**Hand-over after the visit to the garden-centre chain**

The chain wants a robotic lawn mower for family gardens of up to 2,500 m². Its buyers refuse to dig in a boundary wire. The whole lawn has to be mown every day between 6:00 and 22:00, unattended, around trees, toys and pets. We plan 30,000 a year.

What they asked for:

- Cutting height set from the phone, at least 25 to 90 mm.
- Slopes up to 30°, on damp grass.
- 1.7 hours of mowing per charge, at a mean draw of 100 W.
- Cutters at 2,800 rpm, the speed agreed with the chain for noise.
- No more than 16 kg, so that one person can carry it.
- No more than 600 mm wide (garden gates), 850 mm long and 300 mm high (the roofed dock).
- Lives outdoors all season and is hosed down: IP45.
- Must pass EN 50636-2-107. The cutters stop when the mower is lifted, and anyone can stop it by hand.

The dock exists and won't change. It charges our 18 V system with 21 V and 5 A, through two sprung contacts that come down on the mower's nose. They are 114 mm apart and work anywhere from 155 to 170 mm above the ground.

Works cost must stay under 560 euros, battery included. The chain has a cheaper rival on the shelf, so this is firm.

On our side: we mould plastics and assemble garden machines. There is money for one set of moulds, and we have no paint line.

Owners will change worn cutters themselves with household tools. Dealers will swap batteries and wheels on a bench.

## Design

## What the lawn and the slope ask for

A 10 Ah pack refills at 5 A in about 2.2 h. Four runs then take 4 × 1.7 + 3 × 2.2 = 13.4 h of the 16 h day. If turns and overlap cost 15 %, each run must cover 2,500 / (4 × 0.85) = 735 m². At 0.45 m/s that needs a swath of 0.27 m. I take 0.35 m.

A run uses 100 W × 1.7 h = 170 Wh. Twenty 18650 cells, five in series by four, give 18 V × 10 Ah = 180 Wh.

At 16 kg on 30° the pull is 157 N × sin 30° = 78 N, plus about 14 N of rolling drag: 92 N.

## The choices that shape the machine

| Question | Taken | Rejected, and why |
|---|---|---|
| Wheels | Three, all driven, the rear one steered | Two driven and a castor: 2 × 5 N m / 0.111 m = 90 N, no margin against 92 N, and the castor's load gives no grip. Four driven: another drive to pay for |
| Cutter | Two staggered discs | One 350 mm disc: its tips run at 293 rad/s × 0.175 m = 51 m/s, twice as fast |
| Height setting | Deck on two parallel links | One swinging arm: it tilts the discs by 30° over the range |
| Finding the way | Corrected satellite position and a stereo camera | Satellite alone doesn't see a toy; a camera alone has little to fix on in an open lawn |

Three wheels always stand on the ground, so the chassis needs no articulation for grip. The rear wheel adds 2 N m / 0.047 m = 43 N, which makes 133 N at rated torque.

## Two discs that overlap but never touch

The blades' outer corners run on a radius of √(88.7² + 8.2²) + 0.8 = 89.9 mm. The disc centres are 170 mm apart across and 86 mm apart fore and aft, or 190.5 mm directly. The tip circles clear each other by 10.7 mm, yet their tracks overlap by 9.8 mm. Side by side, the same gap would leave a strip of grass.

The swath is 350 mm, and the tips stay about 80 mm inside the body's sides. This sets the body's width.

Each disc sits straight on its motor, without a belt. Its three blades swing freely, so they fold back from a stone.

## A deck that stays level and gives way upward

The links are 155 mm long and 20 mm apart. They swing from -7.4° to +22.8°, which gives cuts from 20 to 100 mm.

A lead screw moves a nut 44 mm behind the front pivots. The deck weighs about 13 N, so the nut carries 13 × 155 / 44 = 46 N; the drive is rated for 180 N. The M8 thread climbs at 3.2°, well under its friction angle of nearly 10°, so the height holds without current. The yoke only rests on the nut, and the deck can ride up over a bump, as far as its highest setting.

The lift stands 20 mm off centre. A zigzag rib in each link resists the twist.

## Front wheels that feel the ground

Each wheel has a 30 W planetary gearmotor lying along the axle: 5 N m at 40 rpm. A bump of three times the static load is 157 N at the wheel. The outer 6001 bearing then takes 157 × 73 / 25 = 458 N, against a static rating above 2 kN. The 12 mm shaft sees 157 × 44 / 149 = 46 MPa at its clip groove; rolling at a third of that load, even a notch factor of 5 gives 77 MPa, against a fatigue limit near 240 MPa.

Each half of the axle swings on a pin and stands on a rubber buffer. Lifted, the wheel drops 210 × sin 3° = 11 mm and takes a magnet away from a sensor. The rear wheel slides down 4 mm for the same purpose. Any one of the three stops the discs, without the processor.

## A rear wheel that turns on the spot

A geared hub motor sits in a fork that steers ±90°, so the mower can pivot about its front axle. Turning the tyre at rest takes about 0.8 × 52 N × 56 mm / 4 = 0.6 N m. The worm gearmotor gives 1 N m × 52/20 × 0.8 = 2.1 N m.

If the wheel jams against a kerb at its 6 N m peak, the ground pushes with 128 N. The upper 17 mm bearing takes 128 × 139 / 27.5 = 650 N and the lower one 775 N, both well inside their static rating of about 2.5 kN.

## Dry inside, wet outside

Tub and lid form one sealed chassis, closed by 16 screws on a silicone seal squeezed from 2.9 to 2.2 mm. The shell outside needn't be tight, so it can have openings for lamps, blind vent inserts and a hand.

The vision processor and camera make 3.5 W. Their heat sink hangs into the shaded chassis: 3.5 W × 8 K/W = 28 K above the air there. The thermal pad, squeezed to 2.5 mm, adds 2.5 W × 4.3 K/W = 11 K at the processor. How warm the sealed air gets in full sun has to be worked out.

Leads from the wet side enter through slit grommets or a slit wire seal. The wheel leads run along their motors, the disc leads are tied to the upper link, and the hub lead rises through the hollow steering spindle. Stops on the steering keep it from winding up.

## Pieces and how they are made

At 30,000 a year a mould pays for anything large or shaped. A 60 s cycle makes a year's shells in 500 h, so one cavity is enough.

| Pieces | Material | Process | What it asks of the shape |
|---|---|---|---|
| Shell, skirt, hood, dome, console, stop key | ASA, coloured through | Injection moulding | Draft, even walls |
| Tub, lid, hatch, deck carrier, wheel cores | PP-GF30 | Injection moulding | Ribs, cored bosses |
| Axle housings, links, discs, steering housing | PA6-GF30 | Injection moulding | Bearing seats bored afterwards in the steering housing |
| Fork | Aluminium A380 | Die casting, milling | Stock on the milled faces |
| Wheel shafts, spindle, pins, lead screw | Stainless 303 | Turning | Sizes that suit bar |
| Wheel hubs, steering pinion | Sintered steels | Pressing, sintering | Straight sides |
| Pivot bracket, lift strap, motor plates, blades | Sheet steels | Stamping | Flat or bent |
| Tyres | EPDM | Rubber moulding | Lugs that draw |
| Cover and hatch seals | Foam | Die cutting | Flat frames |

ASA stands the sun without paint. The cost aim rules out cast aluminium axle housings, which would need machining. Both axle halves are alike fore and aft, so each serves left and right, and the two links come from one mould.

Bought in: motors, battery, camera, antenna, encoder, bearings and shaft seals.

## Building and opening it

1. Sensors and lift motor go into the tub, the pivot bracket under it.
2. The half axles, the deck with its motors and links, then the steering column and rear wheel follow.
3. The main board goes in. The lid, already carrying the shell and electronics, is plugged in while held 130 mm up, then closed.
4. Skirt, bumper, wheels, discs and battery come last.

A blade is held by one slotted screw, a front wheel by one M6 screw, and the battery hatch by four.

## Check against the brief

| Target | Verdict |
|---|---|
| 2,500 m² a day | To be tested with the running time: 0.45 × 0.35 × 6,120 s × 0.85 × 4 = 3,280 m², and runs of 1.3 h would still do |
| No boundary wire | Met: satellite and camera replace it. Reception under trees, and the camera's sight of toys and pets until 22:00, are to be tested |
| 1.7 h, 100 W mean | To be tested. A new pack's 180 Wh is only 6 % over the 170 Wh, which ageing soon takes; it needs 3 Ah cells, for 216 Wh. In heavy grass the discs alone take 2 × 0.2 N m × 293 rad/s = 117 W |
| Cut 25 to 90 mm, set from the phone | Met: 20 to 100 mm, by motor; the phone link is to be tested |
| 30° slope | Torque met: 133 N against 92 N. Grip to be tested; it needs a friction of about 0.68, and longer spikes if damp grass gives less |
| 2,800 rpm | Met at 18 V and 0.2 N m, the motors' rating. At 15 V, near empty, that load slows them to 2,330 rpm or less; they need a faster winding, governed to 2,800 rpm |
| 16 kg | Met: 13.7 kg |
| 600 × 850 × 300 mm | Met: 513 × 741 × 259 mm |
| IP45 | To be tested |
| EN 50636-2-107 | To be tested, with the foot probe and the blades' stopping time, estimated at 0.3 s to under 100 rpm |
| Dock | Met: contacts 114 mm apart, 161 to 165 mm up |
| 560 euros | Not costed: every part, the brakes included, has still to be priced. Three wheel drives, shared moulds and moulded housings serve it |
| One mould set, no paint | Met: one mould a shape, each busy for at most 60,000 × 60 s = 1,000 h a year, but the front tyres' for some 5,000 h, as rubber takes about 5 min to cure; colour is moulded in |
| Stop when lifted and by hand | By hand not met on a slope, for want of brakes. The rest is to be tested; three drop sensors and a stop key with two sensors are there for it |
| Simple service | Met for blades, battery and front wheels: one slotted screw a blade, one screw a front wheel, four for the battery. Not met for the rear wheel: it has two nuts, but the chassis must be opened to unplug its lead. Before release that lead needs a sealed plug outside, at the fork; room for it has to be found |

Still open:

- There is no parking brake; shorted windings and gear drag hold the mower, and it may creep on a slope, even onto the person who has just stopped it. Before release all three drive motors need brakes that close when the current goes and together hold the 78 N of a 30° slope; their room, price and draw have to be worked out. The model doesn't yet have these brakes or the sealed outside plug for the rear wheel's lead.
- The discs have no skid plate under them, so the spinning blade screws meet a bump first. Each disc needs a plate that turns freely.
- The off-centre lift may leave the deck about 2 mm out of level, an estimate. If the first decks show it, the links need stiffer ribs.
- The bumper's springs absorb (17 + 51) / 2 N × 12 mm = 0.4 J of the 1.4 J at full speed. The camera has to slow the mower to 0.24 m/s first; for what it misses, the bumper needs more travel.
- The lamp boards lie outside the sealed chassis and rely on varnish and a drained housing. If hosing harms them, they must be potted.

design.py (build123d, millimetres) builds the pieces and their assembly, and ends with product, the parts list, where each made piece names the folder of its shop programs. Its other words: bodies: what moves as one, the first standing still; joins: how the copies of a body hold; joints: a tree, each at 0 in the pose drawn; stops: copies that meet at the end of a range; loops: pins that close a linkage; couples: gears, screws, belts and cables; followers: pushed along until they touch; rolls: how it runs on the floor; springs: their two ends; cables: drawn only; order: each copy with the way it comes from, and how far; show: about six seconds of the product at work; along: threaded on before the wire is fixed; bends: pressed aside as the other moves; yearly: how many are made in a year; spec: the ratings, loads, sizes and flows of such a product; drives: what moves each axis. Part 1 of 4:

FILE: design.py
"""Robotic lawn mower. The nose points to -y, +x is its left side, the origin lies on the floor under the front axle."""
import functools
import math

from build123d import *


SIDES = (1, -1)
X, Y, Z = (1, 0, 0), (0, 1, 0), (0, 0, 1)


def lean(degrees, height):
    return math.tan(math.radians(degrees)) * abs(height)


def polar(r, degrees, at=(0, 0)):
    return (at[0] + r * math.cos(math.radians(degrees)), at[1] + r * math.sin(math.radians(degrees)))


def pairs(*points):
    """Each point and its mirror image on the right side."""
    return [(s * p[0], *p[1:]) for p in points for s in SIDES]


def both_sides(half):
    """A closed outline from its left half, given from front to rear."""
    return [*half, *[(-p[0], *p[1:]) for p in half[::-1] if p[0]]]


def rect(x0, x1, y0, y1, r=0):
    return [(x0, y0, r), (x1, y0, r), (x1, y1, r), (x0, y1, r)]


# ---------------------------------------------------------------- sizes
WALL, TRIM_WALL, SHELL_WALL = 3, 2.2, 3  # chassis, small covers, shell
PILOT, BOSS, CLEAR = 3.1, 8.4, 4.5  # for 3.9 mm thread-forming screws
SMALL_PILOT, SMALL_BOSS, SMALL_CLEAR = 2.3, 6.4, 3.4  # for 2.9 mm thread-forming screws and M3
BOARD, MAGNET_SEAT = 1.6, 6.1

# Axes
WHEEL_R, WHEEL_IN, WHEEL_W = 111, 197, 46
AXLE_Z = WHEEL_R
AXLE_PIN_X, DROOP, JOUNCE = 10, 3, 1  # each half of the front axle swings on a pin: so many degrees down when its wheel hangs free, and up into its buffer
REAR_DROP = 4  # the spindle slides down when the rear wheel hangs free
STEER_Y, REAR_R, STEER_RANGE = 397, 47, 90
LINK_Y, LINK_L, LINK_ZS = 54, 155, (111, 131)
CUT_LOW, CUT_NOW, CUT_HIGH = 20, 40, 100  # cutting heights; the links are level at CUT_NOW
CUT_WIDTH, TIP_R = 350, 90
DISC_X, DISC_MID_Y, DISC_STAGGER = CUT_WIDTH / 2 - TIP_R, 202, 86
DISCS = [(s * DISC_X, DISC_MID_Y - s * DISC_STAGGER / 2) for s in SIDES]
LIFT_X, LIFT_Y = -20, 98
BUMP_TRAVEL = 12  # until its face is level with the shell's nose
KEY_Y, KEY_Z, KEY_TRAVEL = 295, 228, 6  # the stop key's pivot, ahead of its whole crown, and its degrees

# Shell and trim
NOSE_RIM, SIDE_RIM = 112, 104
ARCH = [(-136, 106), (-124, 149), (-102, 183), (-60, 217), (-10, 233), (40, 226), (84, 196), (113, 166)]  # y, z
STEP_FRONT = [(120, 150), (123, 100)]  # y, z
NOSE_NOTCH = both_sides([(84, 106), (63, 122, 8)])  # x, z
GRIP_OPENING = both_sides([(70, 143, 16), (76, 194, 14), (58, 209, 14)])  # x, z
LABEL_FIELD, LABEL_DEEP = rect(-62, 62, 114, 135, 2), 0.5  # x, z: the sunken field for the warning signs
DOME_Y, DOME_R, DOME_TOP, DOME_RING_R = 121, 75, 259, 57
DOME_OPENING = 2 * DOME_R + 2
HOOD_ROWS = [(-100, 42, 236.5, 238, 64, 199), (32, 80, 233.5, 239, 83.5, 227), (72, 46, 237, 239.5, 49, 232)]  # y, edge x and z, crown, flank x and z
HOOD_FRONT = Plane((0, -87, 237), x_dir=X, z_dir=(0, -math.cos(math.radians(22)), -math.sin(math.radians(22))))
CONSOLE_ROWS = [(168, 41, 243.5, 245, 45, 238), (214, 85, 240.5, 246, 89, 236), (288, 80, 242, 247.5, 84.5, 236)]
KEYPAD = rect(-45, 45, 215, 273, 7)
KEYPAD_Z, KEYS, INDICATORS = 243, [(x, 260) for x in (-28.5, -9.5, 9.5, 28.5)], [(x, 232) for x in (-18, 0, 18)]  # the last key is the power key
KEY_PLAN = both_sides([(84.5, 290), (82, 326, 16), (36, 344.5, 90)])
KEY_CROWN, KEY_TOP = both_sides([(75, 296), (72.5, 317.5, 11), (32.5, 333.5, 82)]), 252
KEY_SECTION = [(90, 241), (61, 245), (53, 249)]  # x, z: the flank, and the step up to the raised middle
TOP_OPENING = both_sides([(60, -82, 5), (69.6, -78, 3), (86.5, 32, 8), (50, 74), (46, 166), (91, 212, 8), (86.5, 290), (84, 327.5, 17), (36.5, 346.5, 90)])
VENT = [(94, -113, 2), (133.5, -87, 16), (134.5, -20), (134.5, 76, 8), (125, 90, 1.5), (120, 40), (114.5, -15), (107, -60)]
VENT_FLOOR = [(97.5, -108, 1), (131.5, -86, 14), (132.5, -20), (132.5, 75, 5), (126.3, 84, 1), (122, 40), (116.5, -15), (109, -60)]
LAMP = [(79.5, -216.8, 1.9), (117, -204.8, 300), (160, -184, 230), (194, -163.5, 24), (210.6, -139.5, 6), (207.2, -128, 0.7), (199.5, -143.8, 28), (171, -168, 130), (124, -196.3, 220), (78.3, -212.3, 1.9)]
LAMP_BOARD, LAMP_BOARD_SIZE, LAMP_SCREWS = Location((129.5, -175, 120), 27), (120, 20), [(-38, 4.5), (38, 4.5)]
CONTACT_X, CONTACT_Y, CONTACT_SEAT, CONTACT_SCREW_X, TAB = 57, -187, 139, 13, 3.5
CONTACT_PAD = rect(-5.5, 5.5, -19, 19, 5)
CONTACT_BLADE = [(-14, 130, 1), (-14, 158, 2), (-4, 164.5, 2), (0, 161.5, 2), (13, 164.5, 1), (13, 150, 1), (-3.4, 143, 2), (-3.4, 130, 1)]  # y from the pad's middle, z
RAIN_Y, RAIN_PAD, RAIN_SEAT, RAIN_TOP, RAIN_SCREW_X, RAIN_PITCH = 421, rect(-14, 14, -9.5, 9.5, 9), 222.5, 236.5, 20, 10
SHELL_MOUNTS = pairs((152, -72, 174), (152, 215, 188), (74, 424, 208))  # x, y and the seat's height
SKIRT_MOUNTS = pairs((193, 160, 136), (192, 245, 136), (189, 320, 136))
SKIRT_PLAN = [(222, 123), (238, 138), (250.5, 156), (254, 185), (253, 240), (250, 305), (243, 340), (230, 367), (206, 403), (173, 436), (141, 460), (101, 479), (62, 490), (0, 496)]
SKIRT_INNER = [(219, 123.5), (220.3, 140), (220.9, 158), (221, 185), (220, 240), (218, 305), (213, 345), (204, 367), (186, 396), (163, 425), (136, 449), (100, 468), (60, 481), (0, 487)]
SKIRT_FRONT, SKIRT_EDGE, SKIRT_FOOT, SKIRT_TOE = 123, 96, 50, 63
COMB_TOP, COMB_FIRST, COMB_PITCH, COMB_TEETH = 75, 78, 15, 11
BUMPER_PLAN = [(252, -153), (221, -174), (178, -198), (128, -220), (82, -234), (0, -243)]
BUMPER_TOP, BUMPER_EDGE = 110.5, 106
BUMPER_HEM = both_sides([(161, 95.5), (176, 77), (226, 64), (246, 65), (262, 82), (262, 40)])  # x, z of what lies under its lower edge
BUMPER_MOUNTS, BUMPER_SLOTS = [(0, -160), *pairs((148, -118))], (4.4, 7.2, 7.2)  # half widths: only the middle slot guides, so that a blow on one end swings the bumper
BUMPER_SPRINGS, BUMPER_SPRING_Y, BUMPER_SPRING_D = pairs((34,)), -172, 9
BUMPER_MAGNETS, BUMPER_MAGNET = pairs((89, -156, 120)), (4, 15, 0, 4)

# Chassis
TUB_PLAN = both_sides([(112, -136, 16), (131, -100, 16), (131, 300, 30), (86, 380, 40), (42, 440, 22)])
RIM_Z, FRONT_FLOOR, VAULT_Z, REAR_FLOOR, VAULT_Y = 152, 108, 146, 125, (-44, 326)
FLANGE, SEAL_IN, SEAL_OUT, SEAL_DEEP = 8, 1, 5, 3
LID_TOP, LID_KNEE, LID_SLOPE = 220, 42, 17.5
LID_SCREWS = pairs((66, -149), (144, -88), (144, -48), (144, 66), (144, 165), (144, 285), (103, 375), (40, 451.5))
HANDLE_MOUNTS, HANDLE_Z, HANDLE_TOP = pairs((57, 455)), 176, 201
HOOD_SCREWS, CONSOLE_SCREWS = pairs((56, -36), (66, 22)), pairs((70, 222), (66, 274))
DOME_SCREWS = [polar(58, a, (0, DOME_Y)) for a in (30, 150, 270)]
KEYPAD_SEAT, KEYPAD_SCREWS = 231.5, pairs((51, 228), (51, 262))
KEY_LUG_X, KEY_SPRINGS, KEY_MAGNET = 44, pairs((28, 326)), (0, 332, LID_TOP + 4.6)
HUMP = [(46, 112, 6), (118, 112, 22), (118, 214, 22), (48, 236, 20), (-48, 280, 14), (-118, 280, 22), (-118, 180, 22), (-44, 164, 10), (-44, 134, 8), (46, 134, 4)]
HUMP_TOP, LINK_BAY, LINK_BAY_TOP, APRON_FOOT = 202, rect(-50, 50, 64, 150, 6), 176, 122
BATTERY_Y, BATTERY_Z, CELL_D, CELL_L = -90, 99, 18.6, 70  # 5S4P pack of 18650 cells in rows of 7, 6 and 7; its hatch lies above the bumper's hem
BATTERY_TOP, PAD_PLAN, PAD_T, PAD_SQUEEZE, PADS = BATTERY_Z + CELL_D * (1 + math.sqrt(3)), rect(-7, 7, -15, 15, 3), 6, 1.8, pairs((2.5 * CELL_D, -105))
HATCH_ROOM, HATCH_SCREWS, GASKET = rect(-65.4, 65.4, BATTERY_Y - 35.3, BATTERY_Y + 35.3, 1), pairs((81, -108), (81, -56)), 2
BATTERY_WAY = WALL + 0.8  # the opening in the floor, so far round the hatch's room: with the pack let down, a hand reaches its plug
MAIN_BOARD, MAIN_BOARD_Z, MAIN_SCREWS = rect(-96, 96, -84, 52, 4), 159, pairs((90, -78), (90, 34), (30, 0))
TUB_RIBS = [[(71, 128.5, -65, -63)],  # x from, to and y from, to, on both sides: in the front bay, over the deck, in the rear bay
            [(51, 53, -45, 66), (107, 109, -45, -8), (107, 109, 45, 113), (-126, 126, -35, -33), (-126, 126, 45, 47), (-126, 126, 289, 291), (59, 61, 290, 327)],
            [(-104, 104, 339, 341), (21.5, 71, 396, 398), (12, 14, 340, 380)]]
LID_RIBS = (-20, 10, 40, 92, 146, 190, 240, 262)  # y
SPLASH_X, SPLASH_Y = (196, 176.5), 128
BRACKET_SCREWS = pairs((31, -21), (31, 21))
TUB_GROMMETS = pairs((72, 60, VAULT_Z), (110, -92, FRONT_FLOOR))
LID_GROMMET, GROMMET_HOLE, VENT_PLUG, VENT_HOLE = (30, 366, LID_TOP - WALL), 16, (-62, 356, REAR_FLOOR), 14  # the leads' plugs pass the holes before the slit grommets go in
SENSOR_PLAN, SENSOR_SCREWS, HALL_Y, SENSOR_GAP, SENSOR_BOSS = rect(-17, 17, -9, 9, 2), pairs((13.5, 0)), -6.7, 2.1, 10
BUMP_SENSORS = [Location((x, -122, z - 0.5)) for x, _, z in BUMPER_MAGNETS]  # 3.2 mT at rest, 20 right in; 1 mT more than at rest, 2.5 mm in, is a bump
HOME_SENSOR = Location((22, 107, LINK_BAY_TOP + WALL + SENSOR_GAP), 180)  # 2 mT with the deck right up
STOP_SENSOR = Location((KEY_MAGNET[0], KEY_MAGNET[1] + HALL_Y, LID_TOP - WALL - SENSOR_GAP), (180, 0, 0))  # 6.5 mT with the key up, 17 with it down
DROP_MAGNET = (109.5, 0, VAULT_Z - 2)  # on each half of the front axle
DROP_SENSORS = [Location((x, y - HALL_Y, VAULT_Z + WALL + SENSOR_GAP)) for x, y, _ in pairs(DROP_MAGNET)]  # 20 mT on the ground, 6.5 with the wheel hanging
VISION_CHIP, CHIP_T, SINK_W, SINK_H = (0, -25), 1.5, 40, 20
VISION_Z, VISION_BOARD, VISION_SCREWS, SPREADER_T, SPACER = 208, rect(-40, 40, -50, 0, 3), pairs((35.5, -45.5), (35.5, -4.5)), 2, 4

# Front axle
TUBE_R, TUBE_END, GEARBOX_X, PLATE_T, PLATE_HALF, COLLAR_X, COLLAR_FLANGE_X, COLLAR_END = 26.5, 172, 120, 3, 23.1, 143, 146, 186
WHEEL_BEARINGS, WHEEL_CLIP_X, WHEEL_SEAL_X = (143, 168), 176, 178.5
AXLE_SCREWS, AXLE_HUB, AXLE_SPRINGS, AXLE_BUFFERS, AXLE_EAR = [(x, s * 31.5) for x in (30, 160) for s in SIDES], 31, pairs((100, 35)), pairs((124.5, -10)), 3
AXLE_LEAD = [(24, 20.7), (52, 20.7), (74.5, 39.6)]  # the lead's way from the motor's end, along it and out through the wall
DROOP_WASHER = 16
DROOP_FOOT = AXLE_Z - AXLE_EAR - lean(DROOP, AXLE_SPRINGS[0][0] + DROOP_WASHER / 2 - AXLE_PIN_X)  # of the posts in the springs; each half axle hangs on the washer there
BRACKET_T, BRACKET_GAP, BRACKET_CHEEK, BRACKET_END, BRACKET_TAB = 3, 32.3, 41.8, 61.5, 20

# Deck and lift
LINK_H, LINK_FRONT, LINK_REAR, LINK_EYE, PIN_D = 15, 36.5, 21.5, 8, 6
CARRIER_TOP, CARRIER_HEM, UPRIGHT = 75, 63, rect(-15.6, 15.6, -10.5, 10.5, 4)
CARRIER_HALF = [(22, -27, 12), (45, -44, 12), (52, -74, 12), (68, -86, 14), (104, -86, 20), (124.5, -48, 20), (124.5, -14, 14), (102, 10, 14), (44, 27, 20)]
CUP_PLAN, CUP_SCREWS, CUP_STEP, CUP_TOP, CUP_LEAD = both_sides([(27, -27, 26.5), (27, 14, 26.5), (12, 48, 9)]), [*pairs((30, 23)), (0, -33.5)], 100, 129, (0, 35.5)
BLADE_MOTOR_SCREWS, DISC_SCREWS, BLADE_ANGLES = [polar(15, a) for a in (45, 135, 225, 315)], [polar(14, a) for a in (60, 180, 300)], (0, 120, 240)
DISC_R, DISC_DEEP, BLADE_PIVOT, BLADE_L, BLADE_W, BLADE_T, BLADE_HEEL, BLADE_SHOULDER = 80, 16, 64, 35, 18, 0.7, 9.5, 1.2
STRAP_T, STRAP_W, STRAP_GAP, STRAP_FOOT, STRAP_SCREW, LEAD_PITCH = 2.5, 16, 13.5, 77, 24, 1.25
LIFT_SCREWS, LIFT_SEAL_Z = [(x, y) for x in (-25, 8) for y in (-9, 9)], LINK_BAY_TOP + 2  # the holes of a 46 x 32 worm gearbox
MOTOR_RING, LINK_TIES = (38, 1.5), (38, 62)  # O-ring under each blade motor; where the motor leads are tied to the upper link

# Steering
MODULE, PINION_TEETH, GEAR_TEETH, GEAR_Z, GEAR_W = 1.25, 20, 52, 180, 8
PINION_TURN = 2 * 360 / GEAR_TEETH  # off the middle, so that the motor lies across the tail
PINION = polar(MODULE * (PINION_TEETH + GEAR_TEETH) / 2, 270 - PINION_TURN, (0, STEER_Y))
STEERING_SCREWS = [(x, y) for x in (-35, 13) for y in (-15, 15)]  # the holes of a 58 x 40 worm gearbox
COLUMN_FOOT, SHELF_Z, STEER_BEARINGS, SPINDLE_TOP = 124, 168, (135.5, 163), 198.5
SHELF_SCREWS, ENCODER_SCREWS, ENCODER_Z = [(-39, 353), (46, 382), *pairs((30, 424))], [(-41, 390), (-41, 404)], 191.5
DROP_RING, TAIL_SENSOR = (52, 60, 0, 2.5), Location((35.3, STEER_Y, ENCODER_Z), -90)  # over a ring magnet on the gear: 16 mT on the ground, 5 with the wheel hanging
SENSORS = [*BUMP_SENSORS, HOME_SENSOR, *DROP_SENSORS, STOP_SENSOR, TAIL_SENSOR]
FORK_IN, FORK_OUT, FORK_CROWN, FORK_TOP, FORK_TIP, FORK_LAND = 36, 40, 106, 122, 37, 59

# Boards, and where the leads plug in
PLUG_Z, SIDE_PLUG_Z = MAIN_BOARD_Z + BOARD + 8, MAIN_BOARD_Z + BOARD + 3.5
PLUGS = {"left wheel": (74, 29), "left disc": (46, 29), "vision": (22, 29), "hub": (-22, 29), "right disc": (-46, 29), "right wheel": (-74, 29), "left drop": (88, 16), "right drop": (-88, 16),
         "steering": (87, 46), "tail drop": (52, 46), "rain": (42, 46), "home": (31, 46), "keypad": (16, 46), "positioning": (-4, 46), "stop": (-33, 46), "encoder": (-48, 46), "lift": (-86, 46)}
SIDE_PLUGS = {"battery": (0, -84), "left bump": (74, -84), "right bump": (-74, -84), "left nose": (96, -60), "right nose": (-96, -60)}
PEG_INSET = 4.5
MAIN_PEGS = pairs((SIDE_PLUGS["left nose"][0] - PEG_INSET, SIDE_PLUGS["left nose"][1]))  # of the Micro-Fit sockets
KEYPAD_BOARD, POSITIONING_R, POSITIONING_Z, ANTENNA = rect(-55, 55, 220, 270, 3), 64, LID_TOP + 7, 50
ANTENNA_Y, ANTENNA_SOCKET = -10, (-15.5, 33.5)  # on the positioning board

# ---------------------------------------------------------------- the shell's form
# Each row runs from the top opening down to below the rim; the rows go round the left side from the nose's middle to the tail's.
# Its points lie on the character lines: opening, scoop floor, scoop edge, spine top, spine foot, valley, brow and fender crest,
# arch edge and shoulder, then the three edges of the side step, and the foot. A fourth number rounds the line there (1: no crease).
SHELL_ROWS = [
    [(0, -69, 191), (0, -148, 169, 1), (0, -164, 165), (0, -181, 158.5, 1), (0, -194, 152.5, 1), (0, -206, 147.5, 1), (0, -219, 140.5, 0.2), (0, -234, 105), (0, -236, 85.5)],
    [(15, -69, 191), (29, -147, 169, 1), (34, -163, 165), (38, -180, 158, 1), (40, -193, 152.5, 1), (41, -204, 147.5, 1), (42, -216, 140.5, 0.2), (44, -231, 105), (44, -233, 85.5)],
    [(26, -67, 191), (46, -143, 170, 1), (56, -157, 167), (66, -171, 160, 0.5), (72, -182, 154.5, 0.5), (79, -195, 147.5, 1), (83, -208, 140.5, 0.2), (88, -223, 105), (89, -225, 85.5)],
    [(31, -63, 192), (52, -126, 174, 0.5), (63, -136, 176), (76, -145, 172), (84, -148, 165), (104, -156, 161, 1), (129, -189, 143.5, 0.2), (138, -205, 105), (139, -207, 85.5)],
    [(33, -59, 193), (55, -103, 181, 0.3), (67, -110, 187), (82, -113, 186), (96, -112, 180), (122, -112, 176, 1), (170, -164, 148.5, 0.2), (184, -180, 105), (185, -182, 85.5)],
    [(33, -54, 194.5), (57, -84, 187, 0.3), (70, -86, 196.5), (86, -88, 195.5), (101, -89, 189), (133, -85, 186, 0.5), (193, -148, 155.5, 0.2), (213, -158, 105), (215, -158, 85.5)],
    [(34, -44, 199.5), (59, -71, 193.5, 0.3), (72, -72, 201.5), (88, -74, 200.5), (105, -75, 193), (135, -72, 190, 0.5), (196, -141, 169), (229, -140, 109), (232, -126, 85.5)],
    [(34, -34, 205.5), (61, -57, 203.5, 0.6), (74, -57, 206.5), (91, -58, 205.5), (108, -58, 196.5), (135, -57, 193.5, 0.5), (198, -128, 186), (228, -131, 143.5), (233, -103, 85.5)],
    [(34, -25, 213.5), (62, -41, 211.5, 1), (77, -41, 211.5, 1), (93, -41, 210.5), (111, -41, 200.5), (135, -40, 198.5, 0.5), (198, -106, 207.5), (224, -105, 188), (232, -75, 85.5)],
    [(34, -12, 220.5), (62, -20, 218.5, 1), (79, -20, 217.5, 1), (96, -20, 215.5), (114, -20, 204.5), (135, -20, 203.5, 0.5), (197, -65, 234), (223, -64, 225.5), (231, -41, 85.5)],
    [(34, 8, 227), (62, 8, 225.5, 1), (81, 8, 223.5, 1), (99, 8, 221.5), (117, 8, 208.5), (135, 8, 208.5, 0.5), (196, -15, 247), (223, -12, 242), (230, -5, 85.5)],
    [(34, 43, 234), (61, 43, 232, 1), (82, 43, 229, 1), (102, 43, 226), (120, 43, 212.5), (135, 43, 214.5, 0.5), (191, 34, 243), (220, 39, 235), (229, 34, 85.5)],
    [(34, 84, 238), (60, 84, 236, 1), (83, 84, 234, 1), (104, 84, 230), (124, 84, 216.5), (136, 84, 219.5, 0.7), (169, 81, 232), (205, 87, 211.5), (209, 85, 186), (212, 83, 158.5), (219, 81, 121), (223, 80, 85.5)],
    [(34, 120, 240), (59, 120, 239, 1), (83, 120, 236, 1), (105, 120, 233), (126, 120, 220.5), (135, 118, 220.5, 1), (148, 115, 220.5, 0.3), (185, 122, 193), (188, 121, 166), (205, 118, 150.5), (217, 116, 121), (221, 116, 85.5)],
    [(34, 153, 241), (59, 153, 240, 1), (83, 153, 237, 1), (106, 153, 234, 0.2), (128, 153, 222.5), (139, 153, 214.5, 1), (155, 152, 202.5, 1), (174, 152, 187), (176, 152, 167), (206, 152, 152.5), (218, 152, 122), (221, 152, 85.5)],
    [(34, 192, 242), (59, 192, 240, 1), (83, 192, 238, 1), (106, 192, 235, 0.5), (129, 192, 224.5), (141, 192, 214.5, 1), (156, 192, 201.5, 1), (172, 192, 187), (174, 192, 168), (206, 192, 153.5), (218, 192, 123), (220, 192, 85.5)],
    [(34, 251, 242), (59, 251, 240, 1), (82, 251, 238, 1), (105, 251, 234, 1), (129, 251, 225.5, 0.2), (141, 251, 215.5, 1), (156, 251, 201.5, 1), (171, 251, 188), (173, 251, 168), (205, 251, 153.5), (217, 251, 124), (219, 251, 85.5)],
    [(33, 296, 241), (57, 303, 239, 1), (80, 307, 237, 1), (103, 307, 233, 1), (127, 307, 225.5, 0.6), (140, 307, 215.5, 1), (155, 307, 202.5, 1), (170, 307, 188), (172, 311, 167), (203, 307, 154.5), (215, 307, 125), (218, 309, 85.5)],
    [(31, 315, 241), (53, 337, 238, 1), (76, 345, 236, 1), (100, 349, 232, 1), (124, 353, 224.5, 1), (137, 352, 214.5, 1), (152, 350, 202.5, 1), (168, 348, 187), (170, 353, 165), (190, 341, 156.5), (209, 346, 127), (213, 351, 85.5)],
    [(26, 324, 240), (46, 357, 238, 1), (69, 372, 235, 1), (95, 384, 231, 1), (119, 394, 222.5, 0.3), (132, 391, 212.5, 1), (145, 388, 201.5, 1), (160, 384, 189), (163, 384, 152.5), (178, 382, 142.5, 1), (191, 382, 127), (195, 387, 85.5)],
    [(21, 329, 240), (38, 368, 238, 1), (59, 390, 235, 1), (84, 409, 231.5, 1), (110, 426, 223), (120, 424, 216, 1), (130, 422, 208, 1), (141, 419, 200), (145, 423, 137.5), (154, 422, 132.5, 1), (161, 421, 126), (164, 426, 85.5)],
    [(15, 332, 240), (30, 374, 238, 1), (47, 400, 235, 1), (67, 425, 232.5, 1), (93, 448, 225), (98, 449, 221, 1), (104, 450, 216, 1), (110, 451, 211), (114, 455, 134.5), (116, 456, 129.5, 1), (117, 457, 125, 0.5), (118, 460, 85.5)],
    [(10, 334, 240), (20, 378, 238, 1), (33, 406, 236, 1), (45, 432, 233.5, 1), (65, 458, 226.5), (67, 462, 224, 1), (69, 466, 221, 1), (72, 470, 217), (76, 478, 85.5)],
    [(5, 335, 240), (10, 380, 238, 1), (17, 409, 236, 1), (23, 436, 234.5, 1), (33, 465, 227.5), (33, 469, 225, 1), (34, 474, 222, 1), (35, 478, 218), (37, 486, 85.5)],
    [(0, 335, 240), (0, 380, 238, 1), (0, 410, 236, 1), (0, 437, 234.5, 1), (0, 467, 228.5), (0, 471, 226, 1), (0, 476, 222, 1), (0, 480, 218), (0, 488, 85.5)],
]


# ---------------------------------------------------------------- drafted features
def outline(corners, z=0.0, grow=0.0):
    """A closed wire at height z through corners (x, y, radius), moved outward by grow."""
    points = [Vector(c[0], c[1], z) for c in corners]
    hand = math.copysign(1, sum(a.cross(b).Z for a, b in zip(points, points[1:] + points[:1])))
    bends = []
    for k, (corner, p) in enumerate(zip(corners, points)):
        a, b = (p - points[k - 1]).normalized(), (points[(k + 1) % len(points)] - p).normalized()
        tip = p + (a + b).cross(Vector(0, 0, hand)) * (grow / (1 + a.dot(b)))
        if len(corner) < 3 or not corner[2]:
            bends.append([tip])
            continue
        r, half = max(corner[2] + grow * math.copysign(1, a.cross(b).Z * hand), 0.4), math.acos(a.dot(b)) / 2
        bends.append([tip - a * r * math.tan(half), tip + (b - a).normalized() * r * (1 / math.cos(half) - 1), tip + b * r * math.tan(half)])
    edges = []
    for bend, following in zip(bends, bends[1:] + bends[:1]):
        edges += [Edge.make_three_point_arc(*bend)] if len(bend) > 1 else []
        edges.append(Edge.make_line(bend[-1], following[0]))
    return Wire(edges)


def block(corners, z0, z1, grow=0.0, draft=1.0):
    """An outline at z0, drawn to z1 and narrowing by the draft."""
    if not draft:
        return Solid.extrude(Face(outline(corners, z0, grow)), (0, 0, z1 - z0))
    return Solid.make_loft([outline(corners, z0, grow), outline(corners, z1, grow - lean(draft, z1 - z0))], ruled=True)


def post(d, z0, z1, at=(0, 0), draft=1.0):
    """A round of diameter d at z0, drawn to z1 and narrowing by the draft."""
    base = Plane((at[0], at[1], z0), x_dir=X, z_dir=(0, 0, math.copysign(1, z1 - z0)))
    return Solid.make_cone(d / 2, d / 2 - lean(draft, z1 - z0), abs(z1 - z0), base) if draft else Solid.make_cylinder(d / 2, abs(z1 - z0), base)


def rod(d, start, end):
    way = Vector(end) - Vector(start)
    return Solid.make_cylinder(d / 2, way.length, Plane(start, z_dir=way))


def turned(profile):
    """A solid of revolution about z from corners (radius, z)."""
    return Solid.revolve(Face(Wire.make_polygon([(r, 0, z) for r, z in profile])), 360, Axis.Z)


def ring_of(bore, d, z0, z1):
    return turned([(bore / 2, z0), (d / 2, z0), (d / 2, z1), (bore / 2, z1)])


def hexagon(across_flats, z0, z1, draft=0.0):
    return block([polar(across_flats / math.sqrt(3), 60 * k) for k in range(6)], z0, z1, draft=draft)


def across(profile, x0, x1, grow=0.0, draft=0.0):
    """A side profile (y, z, radius) drawn along x."""
    return Plane.YZ * block(profile, x0, x1, grow, draft)


def lengthwise(profile, y0, y1, grow=0.0, draft=0.0):
    """A cross section (x, z, radius) drawn along y."""
    return Plane.XZ * block(profile, -y0, -y1, grow, draft)


def below(solid, plane):
    return solid.split(plane, Keep.BOTTOM)


def flip(shape):
    return shape.mirror(Plane.YZ)


def screw_boss(at, mouth, root, small=False):
    """A boss from its mouth to the wall at root, and its pilot hole, which stops 0.6 short of root."""
    d, pilot = (SMALL_BOSS, SMALL_PILOT) if small else (BOSS, PILOT)
    return post(d, mouth, root, at, -0.7), post(pilot, mouth, root - math.copysign(0.6, root - mouth), at, 0.55 * (abs(root - mouth) > 13))


def screw_well(at, seat, foot, small=False):
    """A hollow tower from the wall's far face at foot to its seat, and the room in it for a screw and its driver."""
    way = math.copysign(1, seat - foot)
    bore, clear = (7, SMALL_CLEAR) if small else (9, CLEAR)
    room = post(bore, seat - way * WALL, foot - way, at, -1.5).fuse(post(clear, seat, seat - way * 1.5 * WALL, at, 0))
    return post(bore + 4.6, seat, foot, at, -1.5), room


def pedestal(at, top, foot, small=False):
    """A screw boss on a tower that is cored from the far side of the wall at foot, so that the wall stays shut."""
    boss, pilot = screw_boss(at, top, top - 12, small)
    return boss.fuse(post(11, top - 12, foot, at, -1.5)), Compound([pilot, post(6, top - 12 - 2.2, foot - 0.01, at, -1.5)])


def with_bosses(features):
    """Adds each boss or tower to the part being built, and cuts its hole."""
    add([solid for solid, _ in features])
    add([hole for _, hole in features], mode=Mode.SUBTRACT)


def row_points(row):
    """Twelve points with their roundness; where a row has no side step, its three points lie on the wall."""
    points = [(Vector(*p[:3]), p[3] if len(p) > 3 else 0) for p in row]
    if len(points) < 12:
        top, foot = points[-2][0], points[-1][0]
        points[-1:-1] = [(top + (foot - top) * share, 0) for share in (0.55, 0.66, 0.76)]
    return points


def opposite(point):
    return Vector(-point.X, point.Y, point.Z)


def character_line(line, steps=3):
    """Points at even steps on a smooth curve through a line's points, square to the middle plane at both ends."""
    points = [p for p, _ in line]
    run, ways, out = [opposite(points[1]), *points, opposite(points[-2])], [], []
    for a, b, c in zip(run, run[1:], run[2:]):
        h, k = (b - a).length, (c - b).length
        ways.append(((b - a) * (k / h) + (c - b) * (h / k)).normalized() * (2 * h * k / (h + k)))
    for i in range(len(points) - 1):
        for t in [k / steps for k in range(steps + (i == len(points) - 2))]:
            point = points[i] * ((1 + 2 * t) * (1 - t) ** 2) + ways[i] * (t * (1 - t) ** 2) + points[i + 1] * (t * t * (3 - 2 * t)) + ways[i + 1] * (t * t * (t - 1))
            out.append((point, line[i][1] * (1 - t) + line[i + 1][1] * t))
    return out


@functools.cache
def shell_rows(depth):
    """The shell's rows, sunk by depth under its outer face."""
    rows = list(zip(*map(character_line, zip(*map(row_points, SHELL_ROWS)))))
    run, out = [[(opposite(p), s) for p, s in rows[1]], *rows, [(opposite(p), s) for p, s in rows[-2]]], []
    for before, row, after in zip(run, run[1:], run[2:]):
        out.append([])
        for j, (point, roundness) in enumerate(row):
            normals = [(row[k + 1][0] - row[k][0]).cross(after[j][0] - before[j][0]).normalized() for k in (j - 1, j) if 0 <= k < len(row) - 1]
            out[-1].append((point - (normals[0] + normals[-1]) * (depth / (1 + max(normals[0].dot(normals[-1]), 0))), roundness))
    return out


def row_curves(row):
    """One curve from each character line to the next."""
    chords, curves = [b[0] - a[0] for a, b in zip(row, row[1:])], []
    for k, chord in enumerate(chords):
        handles = []
        for roundness, other in ((row[k][1], chords[max(k - 1, 0)]), (row[k + 1][1], chords[min(k + 1, len(chords) - 1)])):
            shared = (chord * (other.length / chord.length) + other * (chord.length / other.length)).normalized()
            handles.append((chord.normalized() * (1 - roundness) + shared * roundness).normalized() * (chord.length / 3))
        curves.append(Edge.make_bezier(row[k][0], row[k][0] + handles[0], row[k + 1][0] - handles[1], row[k + 1][0]))
    return curves


@functools.cache
def layer(outer, inner, first=0, last=11):
    """The left half of the shell's form between two depths, from one character line to another."""
    sections = []
    for a, b in zip(shell_rows(outer), shell_rows(inner)):
        sections.append(Wire([*row_curves(a)[first:last], Edge.make_line(a[last][0], b[last][0]), *row_curves(b)[first:last][::-1], Edge.make_line(b[first][0], a[first][0])]))
    return Solid.make_loft(sections)


@functools.cache
def skin_plane(x, y):
    """The plane that touches the shell's outer face over (x, y), on the left side."""
    hits = [hit for face in layer(0, SHELL_WALL).faces() for hit in face.find_intersection_points(Axis((x, y, 300), (0, 0, -1)))]
    point, normal = max(hits, key=lambda hit: hit[0].Z)
    return Plane(point, z_dir=normal)


def shell_boss(x, y, mouth, small=False):
    """A boss that hangs from the shell, and its pilot hole."""
    skin = skin_plane(x, y)
    boss, hole = screw_boss((x, y), mouth, skin.origin.Z + 12, small)
    return below(boss, skin.offset(-SHELL_WALL / 2)), below(hole, skin.offset(-SHELL_WALL - 0.5))


def lamp_screws():
    return [tuple((LAMP_BOARD * Pos(*p)).position)[:2] for p in LAMP_SCREWS]


def shell_rim(rise=0.0):
    """What lies under the shell's rim, on the left side."""
    top = [Vector(184, y, z + rise) for y, z in ARCH]
    corners = [top[-1], *[Vector(184, y + rise, z) for y, z in STEP_FRONT], Vector(184, STEP_FRONT[-1][0], 20), Vector(184, ARCH[0][0] - 5, 20), top[0]]
    arch = Solid.extrude(Face(Wire([Edge.make_spline(top), *[Edge.make_line(a, b) for a, b in zip(corners, corners[1:])]])), (150, 0, 0))
    floor = across([(-330, 10), (-330, NOSE_RIM), (0, NOSE_RIM), (20, SIDE_RIM), (600, SIDE_RIM), (600, 10)], -10, 340)
    return [floor, arch, lengthwise(NOSE_NOTCH, -330, -205, rise)]


def lamp_window(grow=0.0):
    return block(LAMP, 105, 190, grow + 0.35, 0.6)


def vent_window(grow=0.0):
    return block(VENT, 155, 240, grow + 0.5, 0.6)


def label_field():
    return layer(-1.5, LABEL_DEEP, 7, 11) & lengthwise(LABEL_FIELD, 460, 510, draft=-2)


@functools.cache
def shell_half():
    with BuildPart() as half:
        add(layer(0, SHELL_WALL))
        for cutter in shell_rim():
            add(cutter, mode=Mode.SUBTRACT)
        add(block(TOP_OPENING, 170, 260, draft=0).fuse(post(DOME_OPENING, 170, 260, (0, DOME_Y), 0)), mode=Mode.SUBTRACT)
        add([lamp_window(), vent_window(), lengthwise(GRIP_OPENING, 460, 510, draft=-2)], mode=Mode.SUBTRACT)
        add([Pos(CONTACT_X, CONTACT_Y) * block(CONTACT_PAD, 130, 180, 0.25, 0), Pos(0, RAIN_Y) * block(RAIN_PAD, 220, 250, 0.25, 0)], mode=Mode.SUBTRACT)
        add(label_field(), mode=Mode.SUBTRACT)
        large = [p for p in SHELL_MOUNTS + SKIRT_MOUNTS if p[0] > 0] + [(*p, LAMP_BOARD.position.Z + BOARD) for p in lamp_screws()]
        small = [*[(CONTACT_X + s * CONTACT_SCREW_X, CONTACT_Y, CONTACT_SEAT) for s in SIDES], (RAIN_SCREW_X, RAIN_Y, RAIN_SEAT)]
        with_bosses([shell_boss(*p) for p in large] + [shell_boss(*p, small=True) for p in small])
    return half.part


def make_shell():
    with BuildPart() as shell:
        add(shell_half())
        mirror(about=Plane.YZ)
    return shell.part


LENS_FOOT = 113.5


@functools.cache
def make_left_lens():
    with BuildPart() as lens:
        add(layer(0, SHELL_WALL + 1.3, 4, 8))
        add(lamp_window(2.5), mode=Mode.INTERSECT)
        split(bisect_by=Plane.XY.offset(LENS_FOOT))
        add(layer(-1.5, SHELL_WALL + 0.08, 4, 8).cut(lamp_window(-0.2)), mode=Mode.SUBTRACT)  # leaves the flange that is bonded to the shell
    return lens.part


def make_right_lens():
    with BuildPart() as lens:
        add(flip(make_left_lens()))
    return lens.part


LAMP_FLOOR, LAMP_NOTCH = 2, rect(-5, 5, 9, 16)  # the housing keeps the wheel's spray off the board, and drains where the lead leaves


def make_left_lamp_housing():
    x, y = (size / 2 + 0.5 for size in LAMP_BOARD_SIZE)
    with BuildPart() as housing:
        add(block(rect(-x, x, -30, y, 2), -LAMP_FLOOR, 40, 2.4, 0.6))
        add(block(rect(-x, x, -40, y, 2), 0, 41, 0, -0.6), mode=Mode.SUBTRACT)
        add(lengthwise([(-70, -5), (70, -5), (70, 34), (-32, 27.5), (-36, 7), (-70, 7)], -20, 20), mode=Mode.INTERSECT)  # low where the charging lead passes
        add(across([(-9.5, -LAMP_FLOOR), (15, -LAMP_FLOOR), (15, 37), (-1, 28), (-9.4, 0)], -70, 70), mode=Mode.INTERSECT)
        add([block(LAMP_NOTCH, -LAMP_FLOOR, 8, draft=3), *[post(CLEAR, -LAMP_FLOOR, 0, p, 0) for p in LAMP_SCREWS]], mode=Mode.SUBTRACT)
    return housing.part


def make_right_lamp_housing():
    with BuildPart() as housing:
        add(flip(make_left_lamp_housing()))
    return housing.part


VENT_DEEP = 5.5


def vent_pocket():
    return layer(-1.5, VENT_DEEP, 3, 6) & block(VENT_FLOOR, 155, 240, -0.6, -0.6)


@functools.cache
def make_left_vent():
    with BuildPart() as vent:
        add(layer(0.8, VENT_DEEP + 1.8, 3, 6))
        add(vent_window(-0.15), mode=Mode.INTERSECT)
        add((layer(SHELL_WALL + 0.08, SHELL_WALL + 1.8, 2, 6) & vent_window(3)))  # flange, bonded to the shell
        add(vent_pocket(), mode=Mode.SUBTRACT)
    return vent.part


def make_right_vent():
    with BuildPart() as vent:
        add(flip(make_left_vent()))
    return vent.part


def contact_face(depth=0.0):
    return skin_plane(CONTACT_X, CONTACT_Y).offset(-depth)


CONTACT_T, CONTACT_EYE, CONTACT_ANCHORS = 2.5, (-8.7, 135.3), [(-7, 148.1), (5, 153)]
IN_HOLDER = Plane.YZ.offset(-CONTACT_T / 2).location


def make_charging_blade():
    with BuildPart() as blade:
        add(block(CONTACT_BLADE, 0, CONTACT_T, draft=0))
        with Locations(CONTACT_EYE, *CONTACT_ANCHORS):
            Hole(1.3)  # the lead is soldered into the eye, and the holder's plastic runs through the anchors
    return blade.part


def make_contact_holder():
    slope = math.atan2(-contact_face().z_dir.Y, contact_face().z_dir.Z)
    top = Plane((0, 0, contact_face().origin.Z), z_dir=(0, -math.sin(slope), math.cos(slope)))
    with BuildPart() as holder:
        add(below(block(CONTACT_PAD, CONTACT_SEAT - TAB, 180, draft=0.6), top))
        add(block(rect(-CONTACT_SCREW_X - 4.5, CONTACT_SCREW_X + 4.5, -5, 5, 4), CONTACT_SEAT - TAB, CONTACT_SEAT))
        add(below(block(CONTACT_PAD, CONTACT_SEAT - TAB - 1, 180, -2.1, 0.6), top.offset(-5.5)), mode=Mode.SUBTRACT)
        add(IN_HOLDER * make_charging_blade(), mode=Mode.SUBTRACT)
        add([post(SMALL_CLEAR, 130, 150, (s * CONTACT_SCREW_X, 0), 0) for s in SIDES], mode=Mode.SUBTRACT)
    return holder.part


RAIN_FLOOR, RAIN_ROOF = RAIN_TOP - 2.4, RAIN_TOP - 5.4


def make_rain_sensor():
    with BuildPart() as body:
        add(block(RAIN_PAD, RAIN_SEAT - TAB, RAIN_TOP))
        add(block(rect(-RAIN_SCREW_X - 4.5, RAIN_SCREW_X + 4.5, -5, 5, 4), RAIN_SEAT - TAB, RAIN_SEAT))
        add(block(RAIN_PAD, RAIN_SEAT - TAB - 1, RAIN_ROOF, -2.2), mode=Mode.SUBTRACT)
        add(block(RAIN_PAD, RAIN_TOP, RAIN_FLOOR, -2.4, 20), mode=Mode.SUBTRACT)
        add(block(rect(-0.8, 0.8, -6, 6), RAIN_FLOOR - 0.2, RAIN_TOP - 0.4, draft=3))  # the rib between the electrodes
        add([post(3.2, 200, 240, (s * RAIN_PITCH / 2, 0), 0) for s in SIDES] + [post(SMALL_CLEAR, 200, 240, (s * RAIN_SCREW_X, 0), 0) for s in SIDES], mode=Mode.SUBTRACT)
    return body.part


ELECTRODE = [(0, -8.5), (1.5, -8.5), (1.5, 0), (2.7, 0), (2.7, 1), (1.2, 1.3), (1, 2.4), (0, 2.4)]  # its M3 shank takes the lead's tag and a nut


def make_rain_electrode():
    with BuildPart() as electrode:
        add(turned(ELECTRODE))
    return electrode.part


def swept_plan(half, z, grow, ends):
    """A wire round a smooth curve given by its left half from the tip to the middle, moved outward by grow, and closed through the corners ends."""
    points = [Vector(x, y, z) for x, y in both_sides(half)]
    hand = math.copysign(1, half[-1][1])
    moved = [p + (points[min(k + 1, len(points) - 1)] - points[max(k - 1, 0)]).normalized().cross(Vector(0, 0, hand)) * grow for k, p in enumerate(points)]
    corners = [moved[-1], *[Vector(-x, y, z) for x, y in ends], *[Vector(x, y, z) for x, y in ends[::-1]], moved[0]]
    return Wire([Edge.make_spline(moved, parameters=[sum((b - a).length for a, b in zip(points[:k], points[1:k + 1])) for k in range(len(points))]), *[Edge.make_line(a, b) for a, b in zip(corners, corners[1:])]])


@functools.cache
def skirt_body(sunk):
    front, spread = SKIRT_FRONT + sunk, lean(2.2, SKIRT_EDGE - SKIRT_FOOT)
    levels = [(SKIRT_PLAN, SKIRT_FOOT - 4, spread - sunk, [(200, front - 2)]), (SKIRT_PLAN, SKIRT_EDGE - 0.8 * sunk, -sunk, [(200, front)]), ([(SKIRT_INNER[0][0], front + 0.6), *SKIRT_INNER[1:]], SIDE_RIM - 0.3 - sunk, -0.3 * sunk, [(200, front + 0.5)])]
    return Solid.make_loft([swept_plan(*level) for level in levels], ruled=True)


def skirt_hem(rise=0.0):
    """What lies under the skirt's lower edge: it rises over the comb on each side of the tail."""
    comb = lengthwise([(42, SKIRT_FOOT - 1), (58, COMB_TOP), (330, COMB_TOP), (330, SKIRT_FOOT - 1)], 250, 600, rise) & across([(312, SKIRT_FOOT - 2), (344, COMB_TOP + 2), (590, COMB_TOP + 2), (590, SKIRT_FOOT - 2)], 0, 320, rise)
    return [block(rect(-340, 340, 20, 600), 0, SKIRT_FOOT, draft=0), comb, flip(comb)]


def skirt_tooth(x):
    """A fin of the comb, along y; it stands just inside the wall."""
    edge = swept_plan(SKIRT_PLAN, 0, -0.6, [(200, 0)]).edges().sort_by(SortBy.LENGTH)[-1]
    reach = [max(p.Y for p in edge.intersect(Plane.YZ.offset(x + s * 1.6)).vertices()) for s in SIDES]
    slant = (reach[1] - reach[0]) / 3.2
    level = lambda z, half, back, long: outline([(x - half, sum(reach) / 2 - back + slant * half), (x + half, sum(reach) / 2 - back - slant * half), (x + half, reach[0] - long), (x - half, reach[0] - long)], z)
    return Solid.make_loft([level(SIDE_RIM, 1.6, 0, 19 + 8 * slant), level(SKIRT_FOOT, 1.05, 0.8, 6 + 4 * slant)], ruled=True)


def skirt_toe(sunk):
    return block([(214, 115, 4), (256, 115, 17), (255, 180), (214, 180)], SKIRT_FOOT - 4, SKIRT_TOE - sunk, -sunk, 2.2)


def make_skirt():
    with BuildPart() as skirt:
        add([skirt_body(0), skirt_toe(0), flip(skirt_toe(0))])
        room = skirt_body(SHELL_WALL)
        add([room, skirt_toe(SHELL_WALL), flip(skirt_toe(SHELL_WALL))], mode=Mode.SUBTRACT)
        for cutter in skirt_hem():
            add(cutter, mode=Mode.SUBTRACT)
        add(Solid.extrude(Face(swept_plan(SKIRT_INNER, SIDE_RIM + 1, -14, [(205, 100)])), (0, 0, -70)), mode=Mode.SUBTRACT)
        teeth = [skirt_tooth(COMB_FIRST + k * COMB_PITCH) & skirt_body(SHELL_WALL / 3) for k in range(COMB_TEETH)]
        add(teeth + [flip(tooth) for tooth in teeth])
        under = SIDE_RIM - 0.3 - SHELL_WALL
        add([block(rect(min(x - 10, x * 1.1), max(x + 10, x * 1.1), y - 11, y + 11, 6), under, under + SHELL_WALL) for x, y, _ in SKIRT_MOUNTS])
        ribs = [block(rect(x - 7, 270, y + s * 9 - 1, y + s * 9 + 1), under + 1, under - 12, draft=0.6) & skirt_body(SHELL_WALL / 3).fuse(block(rect(150, 215, 130, 340), 80, under + 2, draft=0)) for x, y, _ in SKIRT_MOUNTS[::2] for s in SIDES]
        add(ribs + [flip(rib) for rib in ribs])  # these lead a kick into the screws
        with_bosses([screw_well((x, y), z, under) for x, y, z in SKIRT_MOUNTS])
    return skirt.part


# ---------------------------------------------------------------- bumper
def bumper_body(sunk):
    levels = [(60, 1.2 - sunk, 254.5, -138), (BUMPER_EDGE - 0.5 * sunk, -sunk, 253, -139), (BUMPER_TOP - sunk, -6 - 0.4 * sunk, 248, -140)]
    return Solid.make_loft([swept_plan(BUMPER_PLAN, z, grow, [(x - sunk, y - sunk), (222, y - 1 - sunk), (222, -60)]) for z, grow, x, y in levels], ruled=True)


def bumper_brow(sunk):
    """The raised middle, which fills the notch in the shell's nose."""
    plan = lambda half, front, side: [(half, side), (half / 2, (3 * front + side) / 4), (0, front)]
    low = swept_plan(plan(78 - 1.6 * sunk, -237, -228.6), BUMPER_TOP - 1 - 1.5 * sunk, -0.2 * sunk, [(78 - 1.6 * sunk, -206 - sunk)])
    return Solid.make_loft([low, swept_plan(plan(59 - 0.4 * sunk, -228, -223), 120 - sunk, -0.5 * sunk, [(59 - 0.4 * sunk, -208 - sunk)])], ruled=True)


BUMPER_SEAMS = pairs((84,))
BUMPER_BACK = both_sides([(116, -150, 8), (133, -128, 8), (135, -106, 6), (163, -106, 8), (178, -144, 6), (243, -144), (243, -40)])


def bumper_hem(rise=0.0):
    return lengthwise(BUMPER_HEM, -330, 0, rise)


def make_bumper():
    under = BUMPER_TOP - WALL
    with BuildPart() as bumper:
        add([bumper_body(0), bumper_brow(0)])
        add([bumper_body(WALL), bumper_brow(WALL)], mode=Mode.SUBTRACT)
        add([block(rect(x - 0.5, x + 0.5, -260, -215), 60, 115, draft=0).cut(bumper_body(0.4)) for x, in BUMPER_SEAMS], mode=Mode.SUBTRACT)
        add([bumper_hem(), block(BUMPER_BACK, 50, 130, 0.7, 0.7)], mode=Mode.SUBTRACT)
        add([block(rect(x - half, x + half, y - 4.4 - BUMP_TRAVEL, y + 4.4, 4.3), 100, 115, draft=0) for (x, y), half in zip(BUMPER_MOUNTS, BUMPER_SLOTS)], mode=Mode.SUBTRACT)
        for x, in BUMPER_SPRINGS:  # a trough for each spring
            add(block(rect(x - 7.2, x + 7.2, BUMPER_SPRING_Y - 2.4, -152.5), under + 1, BUMPER_TOP + BUMPER_SPRING_D, draft=0.6))
            add(block(rect(x - 4.8, x + 4.8, BUMPER_SPRING_Y, -140), BUMPER_TOP, BUMPER_TOP + 11, draft=-0.6), mode=Mode.SUBTRACT)
        with_bosses([(post(7.4, z, under, (x, y), -0.7), post(SMALL_PILOT, z, under + 2, (x, y), 0)) for x, y, z in BUMPER_MAGNETS])
    return bumper.part


# ---------------------------------------------------------------- hood, dome, console and stop key
def lid_height(y):
    return LID_TOP - lean(LID_SLOPE, min(y - LID_KNEE, 0))


def under_lid(rise=0.0):
    """What lies under the top face of the lid."""
    return across([(-200, lid_height(-200) + rise), (LID_KNEE, LID_TOP + rise), (500, LID_TOP + rise), (500, 100), (-200, 100)], -200, 200)

def crowned(rows, sunk, foot):
    """A cover lofted through crowned sections with chamfered flanks, which run down to foot."""
    sections = []
    for y, edge_x, edge_z, crown, flank_x, flank_z in rows:
        slope = math.atan2(edge_z - flank_z, flank_x - edge_x)
        inward = sunk * 1.15
        edge = (edge_x - inward * math.tan(slope / 2), edge_z - sunk)
        flank = (flank_x - inward, flank_z - inward * math.tan(math.pi / 4 - slope / 2))
        side = [edge, flank, (flank[0] + lean(1.2, flank[1] - foot), foot)]
        corners = [Vector(x, y, z) for x, z in side] + [Vector(-x, y, z) for x, z in side[::-1]]
        sections.append(Wire([Edge.make_three_point_arc(corners[-1], (0, y, crown - sunk), corners[0]), *[Edge.make_line(a, b) for a, b in zip(corners, corners[1:])]]))
    return Solid.make_loft(sections, ruled=True)


def dome_room(grow=0.0, draft=1.5):
    return post(2 * (DOME_R + grow) + 1.5, LID_TOP - 10, 270, (0, DOME_Y), draft)


HOOD_SEAT, HOOD_GATE_X = 222, 84.6
COVER_GAP, COVER_SEAL = 1.5, 2.4  # hood and console stand on seals of soft closed-cell EPDM foam, ASTM D1056 2A1
CONSOLE_FOOT = LID_TOP + COVER_GAP


def make_hood():
    with BuildPart() as hood:
        add(crowned(HOOD_ROWS, 0, 172))
        add(crowned([(HOOD_ROWS[0][0] - 0.5, *HOOD_ROWS[0][1:]), HOOD_ROWS[1], (HOOD_ROWS[2][0] - TRIM_WALL, HOOD_ROWS[2][1] + 1, *HOOD_ROWS[2][2:4], HOOD_ROWS[2][4] + 1, HOOD_ROWS[2][5])], TRIM_WALL, 171).cut(dome_room(TRIM_WALL - 0.6, -1)), mode=Mode.SUBTRACT)
        add(block(rect(HOOD_GATE_X - 2.4, HOOD_GATE_X, HOOD_ROWS[1][0] - 4, HOOD_ROWS[1][0]), 210, LID_TOP + 2, draft=0.6))  # pad for the gate
        split(bisect_by=HOOD_FRONT, keep=Keep.BOTTOM)
        add([under_lid(COVER_GAP), dome_room()], mode=Mode.SUBTRACT)
        features = [screw_boss(p, HOOD_SEAT, 236.5, small=True) for p in HOOD_SCREWS]
        room = crowned(HOOD_ROWS, TRIM_WALL / 2, 171)
        with_bosses([(boss & room, hole & crowned(HOOD_ROWS, TRIM_WALL + 0.4, 171)) for boss, hole in features])
    return hood.part


WINDOW, WINDOW_T, BEZEL_T, CAMERA_BASE, CAMERA_DROP = both_sides([(43, -3, 10), (62, -30, 7), (50, -39.5, 7)]), 1.5, 4, 60, 20  # on the hood's front, from its top edge down
BEZEL = both_sides([(45.5, 0, 3), (67.6, -34.5, 6), (68.3, -53.7, 1)])  # its foot stands on the seal, flush with the hood's
WINDOW_BOND = 0.5  # the glass lies on two rims round the lenses, in a bed of elastic glue so thick


def make_bezel():
    seat, lenses = BEZEL_T - WINDOW_T, pairs((CAMERA_BASE / 2, -CAMERA_DROP))
    with BuildPart() as bezel:
        add(block(BEZEL, 0, BEZEL_T, draft=3))
        add(block(WINDOW, seat - WINDOW_BOND, BEZEL_T + 1, -1.8, 0), mode=Mode.SUBTRACT)
        with_bosses([(post(18, seat - WINDOW_BOND, seat, at), post(15, -1, 5, at, 0)) for at in lenses])
    return bezel.part


def make_window():
    with BuildPart() as window:
        add(block(WINDOW, 0, WINDOW_T, -2, 0))
    return window.part


DOME_SHOULDER, DOME_RING_Z, DOME_FOOT_WALL = 245, 253, 2.4


def make_dome():
    foot, shoulder, wall = DOME_R, DOME_R - lean(1.5, DOME_SHOULDER - LID_TOP), DOME_FOOT_WALL
    with BuildPart() as dome:
        with BuildSketch(Plane.XZ):
            with BuildLine():
                Polyline((0, DOME_TOP - wall), (0, DOME_TOP))
                TangentArc((0, DOME_TOP), (DOME_RING_R - 1, DOME_RING_Z + 0.2), tangent=(1, 0))
                Polyline((DOME_RING_R - 1, DOME_RING_Z + 0.2), (DOME_RING_R, DOME_RING_Z - 0.7), (DOME_RING_R + 1, DOME_RING_Z - 0.3))
                RadiusArc((DOME_RING_R + 1, DOME_RING_Z - 0.3), (shoulder - 1.5, DOME_SHOULDER + 2), 90)
                Polyline((shoulder - 1.5, DOME_SHOULDER + 2), (shoulder, DOME_SHOULDER), (foot, LID_TOP), (foot - wall, LID_TOP), (shoulder - wall, DOME_SHOULDER - 0.3), (DOME_RING_R, DOME_RING_Z - wall - 0.3))
                TangentArc((0, DOME_TOP - wall), (DOME_RING_R, DOME_RING_Z - wall - 0.3), tangent=(1, 0))
            make_face()
        revolve(axis=Axis.Z)
        with_bosses([screw_boss((x, y - DOME_Y), LID_TOP + 7 + BOARD, DOME_RING_Z - wall + 0.4, small=True) for x, y in DOME_SCREWS])
    return dome.part


KEY_FIELD, KEY_WEB, SWITCH_H = rect(-38, 38, 251, 269, 5), 0.65, 5  # the keys hang on a thin web over a window, 0.4 clear of their switches


def make_console():
    (front, *front_rest), middle, (rear, *rear_rest) = CONSOLE_ROWS
    inner_rows = [(front + TRIM_WALL, front_rest[0] + 1, *front_rest[1:3], front_rest[3] + 1, front_rest[4]), middle, (rear + 1, *rear_rest)]
    with BuildPart() as console:
        add(crowned(CONSOLE_ROWS, 0, CONSOLE_FOOT))
        rear_wall = across([(rear - TRIM_WALL - 0.6, 250), (rear - TRIM_WALL, 210), (300, 210), (300, 250)], -100, 100)
        add(crowned(inner_rows, TRIM_WALL, LID_TOP - 1).cut(rear_wall, dome_room(TRIM_WALL - 0.6, -1), block(KEYPAD, 250, KEYPAD_Z - 1.2 - TRIM_WALL, TRIM_WALL + 0.4, 2)), mode=Mode.SUBTRACT)
        add(across([(rear - 0.6, 250), (rear, LID_TOP - 1), (300, LID_TOP - 1), (300, 250)], -100, 100), mode=Mode.SUBTRACT)
        add([dome_room(), block(KEYPAD, KEYPAD_Z - 1.2, 252, 0.2, -8)], mode=Mode.SUBTRACT)
        add([block(KEY_FIELD, 235, 245, draft=0), block(rect(-30, 30, 224, 238, 3), 235, 245, draft=0)], mode=Mode.SUBTRACT)
        features = [screw_boss(p, CONSOLE_FOOT, 245, small=True) for p in CONSOLE_SCREWS] + [screw_boss(p, KEYPAD_SEAT + BOARD, 245, small=True) for p in KEYPAD_SCREWS]
        with_bosses([(boss & crowned(CONSOLE_ROWS, TRIM_WALL / 2, 200), hole & crowned(CONSOLE_ROWS, TRIM_WALL + 0.2, 200)) for boss, hole in features])
    return console.part


HOOD_SEAL, CONSOLE_SEAL, SEAL_W = both_sides([(68.9, -70.3), (83.8, HOOD_ROWS[1][0]), (49.3, HOOD_ROWS[2][0])]), both_sides([(flank_x + 0.3, y) for y, *_, flank_x, _ in CONSOLE_ROWS]), 4


def seal_inside(plan, inset):
    return block(plan, 170, 240, -inset, 0).cut(post(2 * (DOME_R + 1 + inset), 170, 240, (0, DOME_Y), 0))


def seal_rib(plan):
    """The rib on the lid that a cover's seal is laid round"""
    return (seal_inside(plan, SEAL_W + 0.1).cut(seal_inside(plan, SEAL_W + 2.1)) & under_lid(COVER_GAP - 0.3)).cut(under_lid(-1))


def cover_seal(plan):
    """A flat frame on the lid, under the foot of a cover."""
    with BuildPart() as seal:
        add(block(plan, LID_TOP, LID_TOP + COVER_SEAL, 0.4, 0).cut(post(2 * DOME_R + 1, 170, 240, (0, DOME_Y), 0)))
        add(seal_inside(plan, SEAL_W), mode=Mode.SUBTRACT)
    return seal.part


def flat_hood_seal():
    """As it is cut: longer in front, where it runs down the lid's slope."""
    front = HOOD_SEAL[0][1]
    frame = cover_seal([(x, LID_KNEE - (LID_KNEE - y) / math.cos(math.radians(LID_SLOPE)) if y == front else y) for x, y in HOOD_SEAL])
    with BuildPart() as seal:
        add(frame)
        add(block(rect(-DOME_R / 2, DOME_R / 2, 0, LID_KNEE + 0.8), LID_TOP, LID_TOP + COVER_SEAL, draft=0), mode=Mode.SUBTRACT)  # its arc stays behind the lid's knee
    return seal.part


def make_hood_seal():
    flat, knee = flat_hood_seal(), Axis((0, LID_KNEE, LID_TOP), X)
    fold = Plane(knee.position, x_dir=X, z_dir=Y)
    with BuildPart() as seal:
        add(flat)
        split(bisect_by=fold, keep=Keep.TOP)
        revolve(seal.faces().group_by(Axis.Y)[0], knee, LID_SLOPE)
        add(below(flat, fold).rotate(knee, LID_SLOPE))
    return seal.part


def make_console_seal():
    return cover_seal(CONSOLE_SEAL)
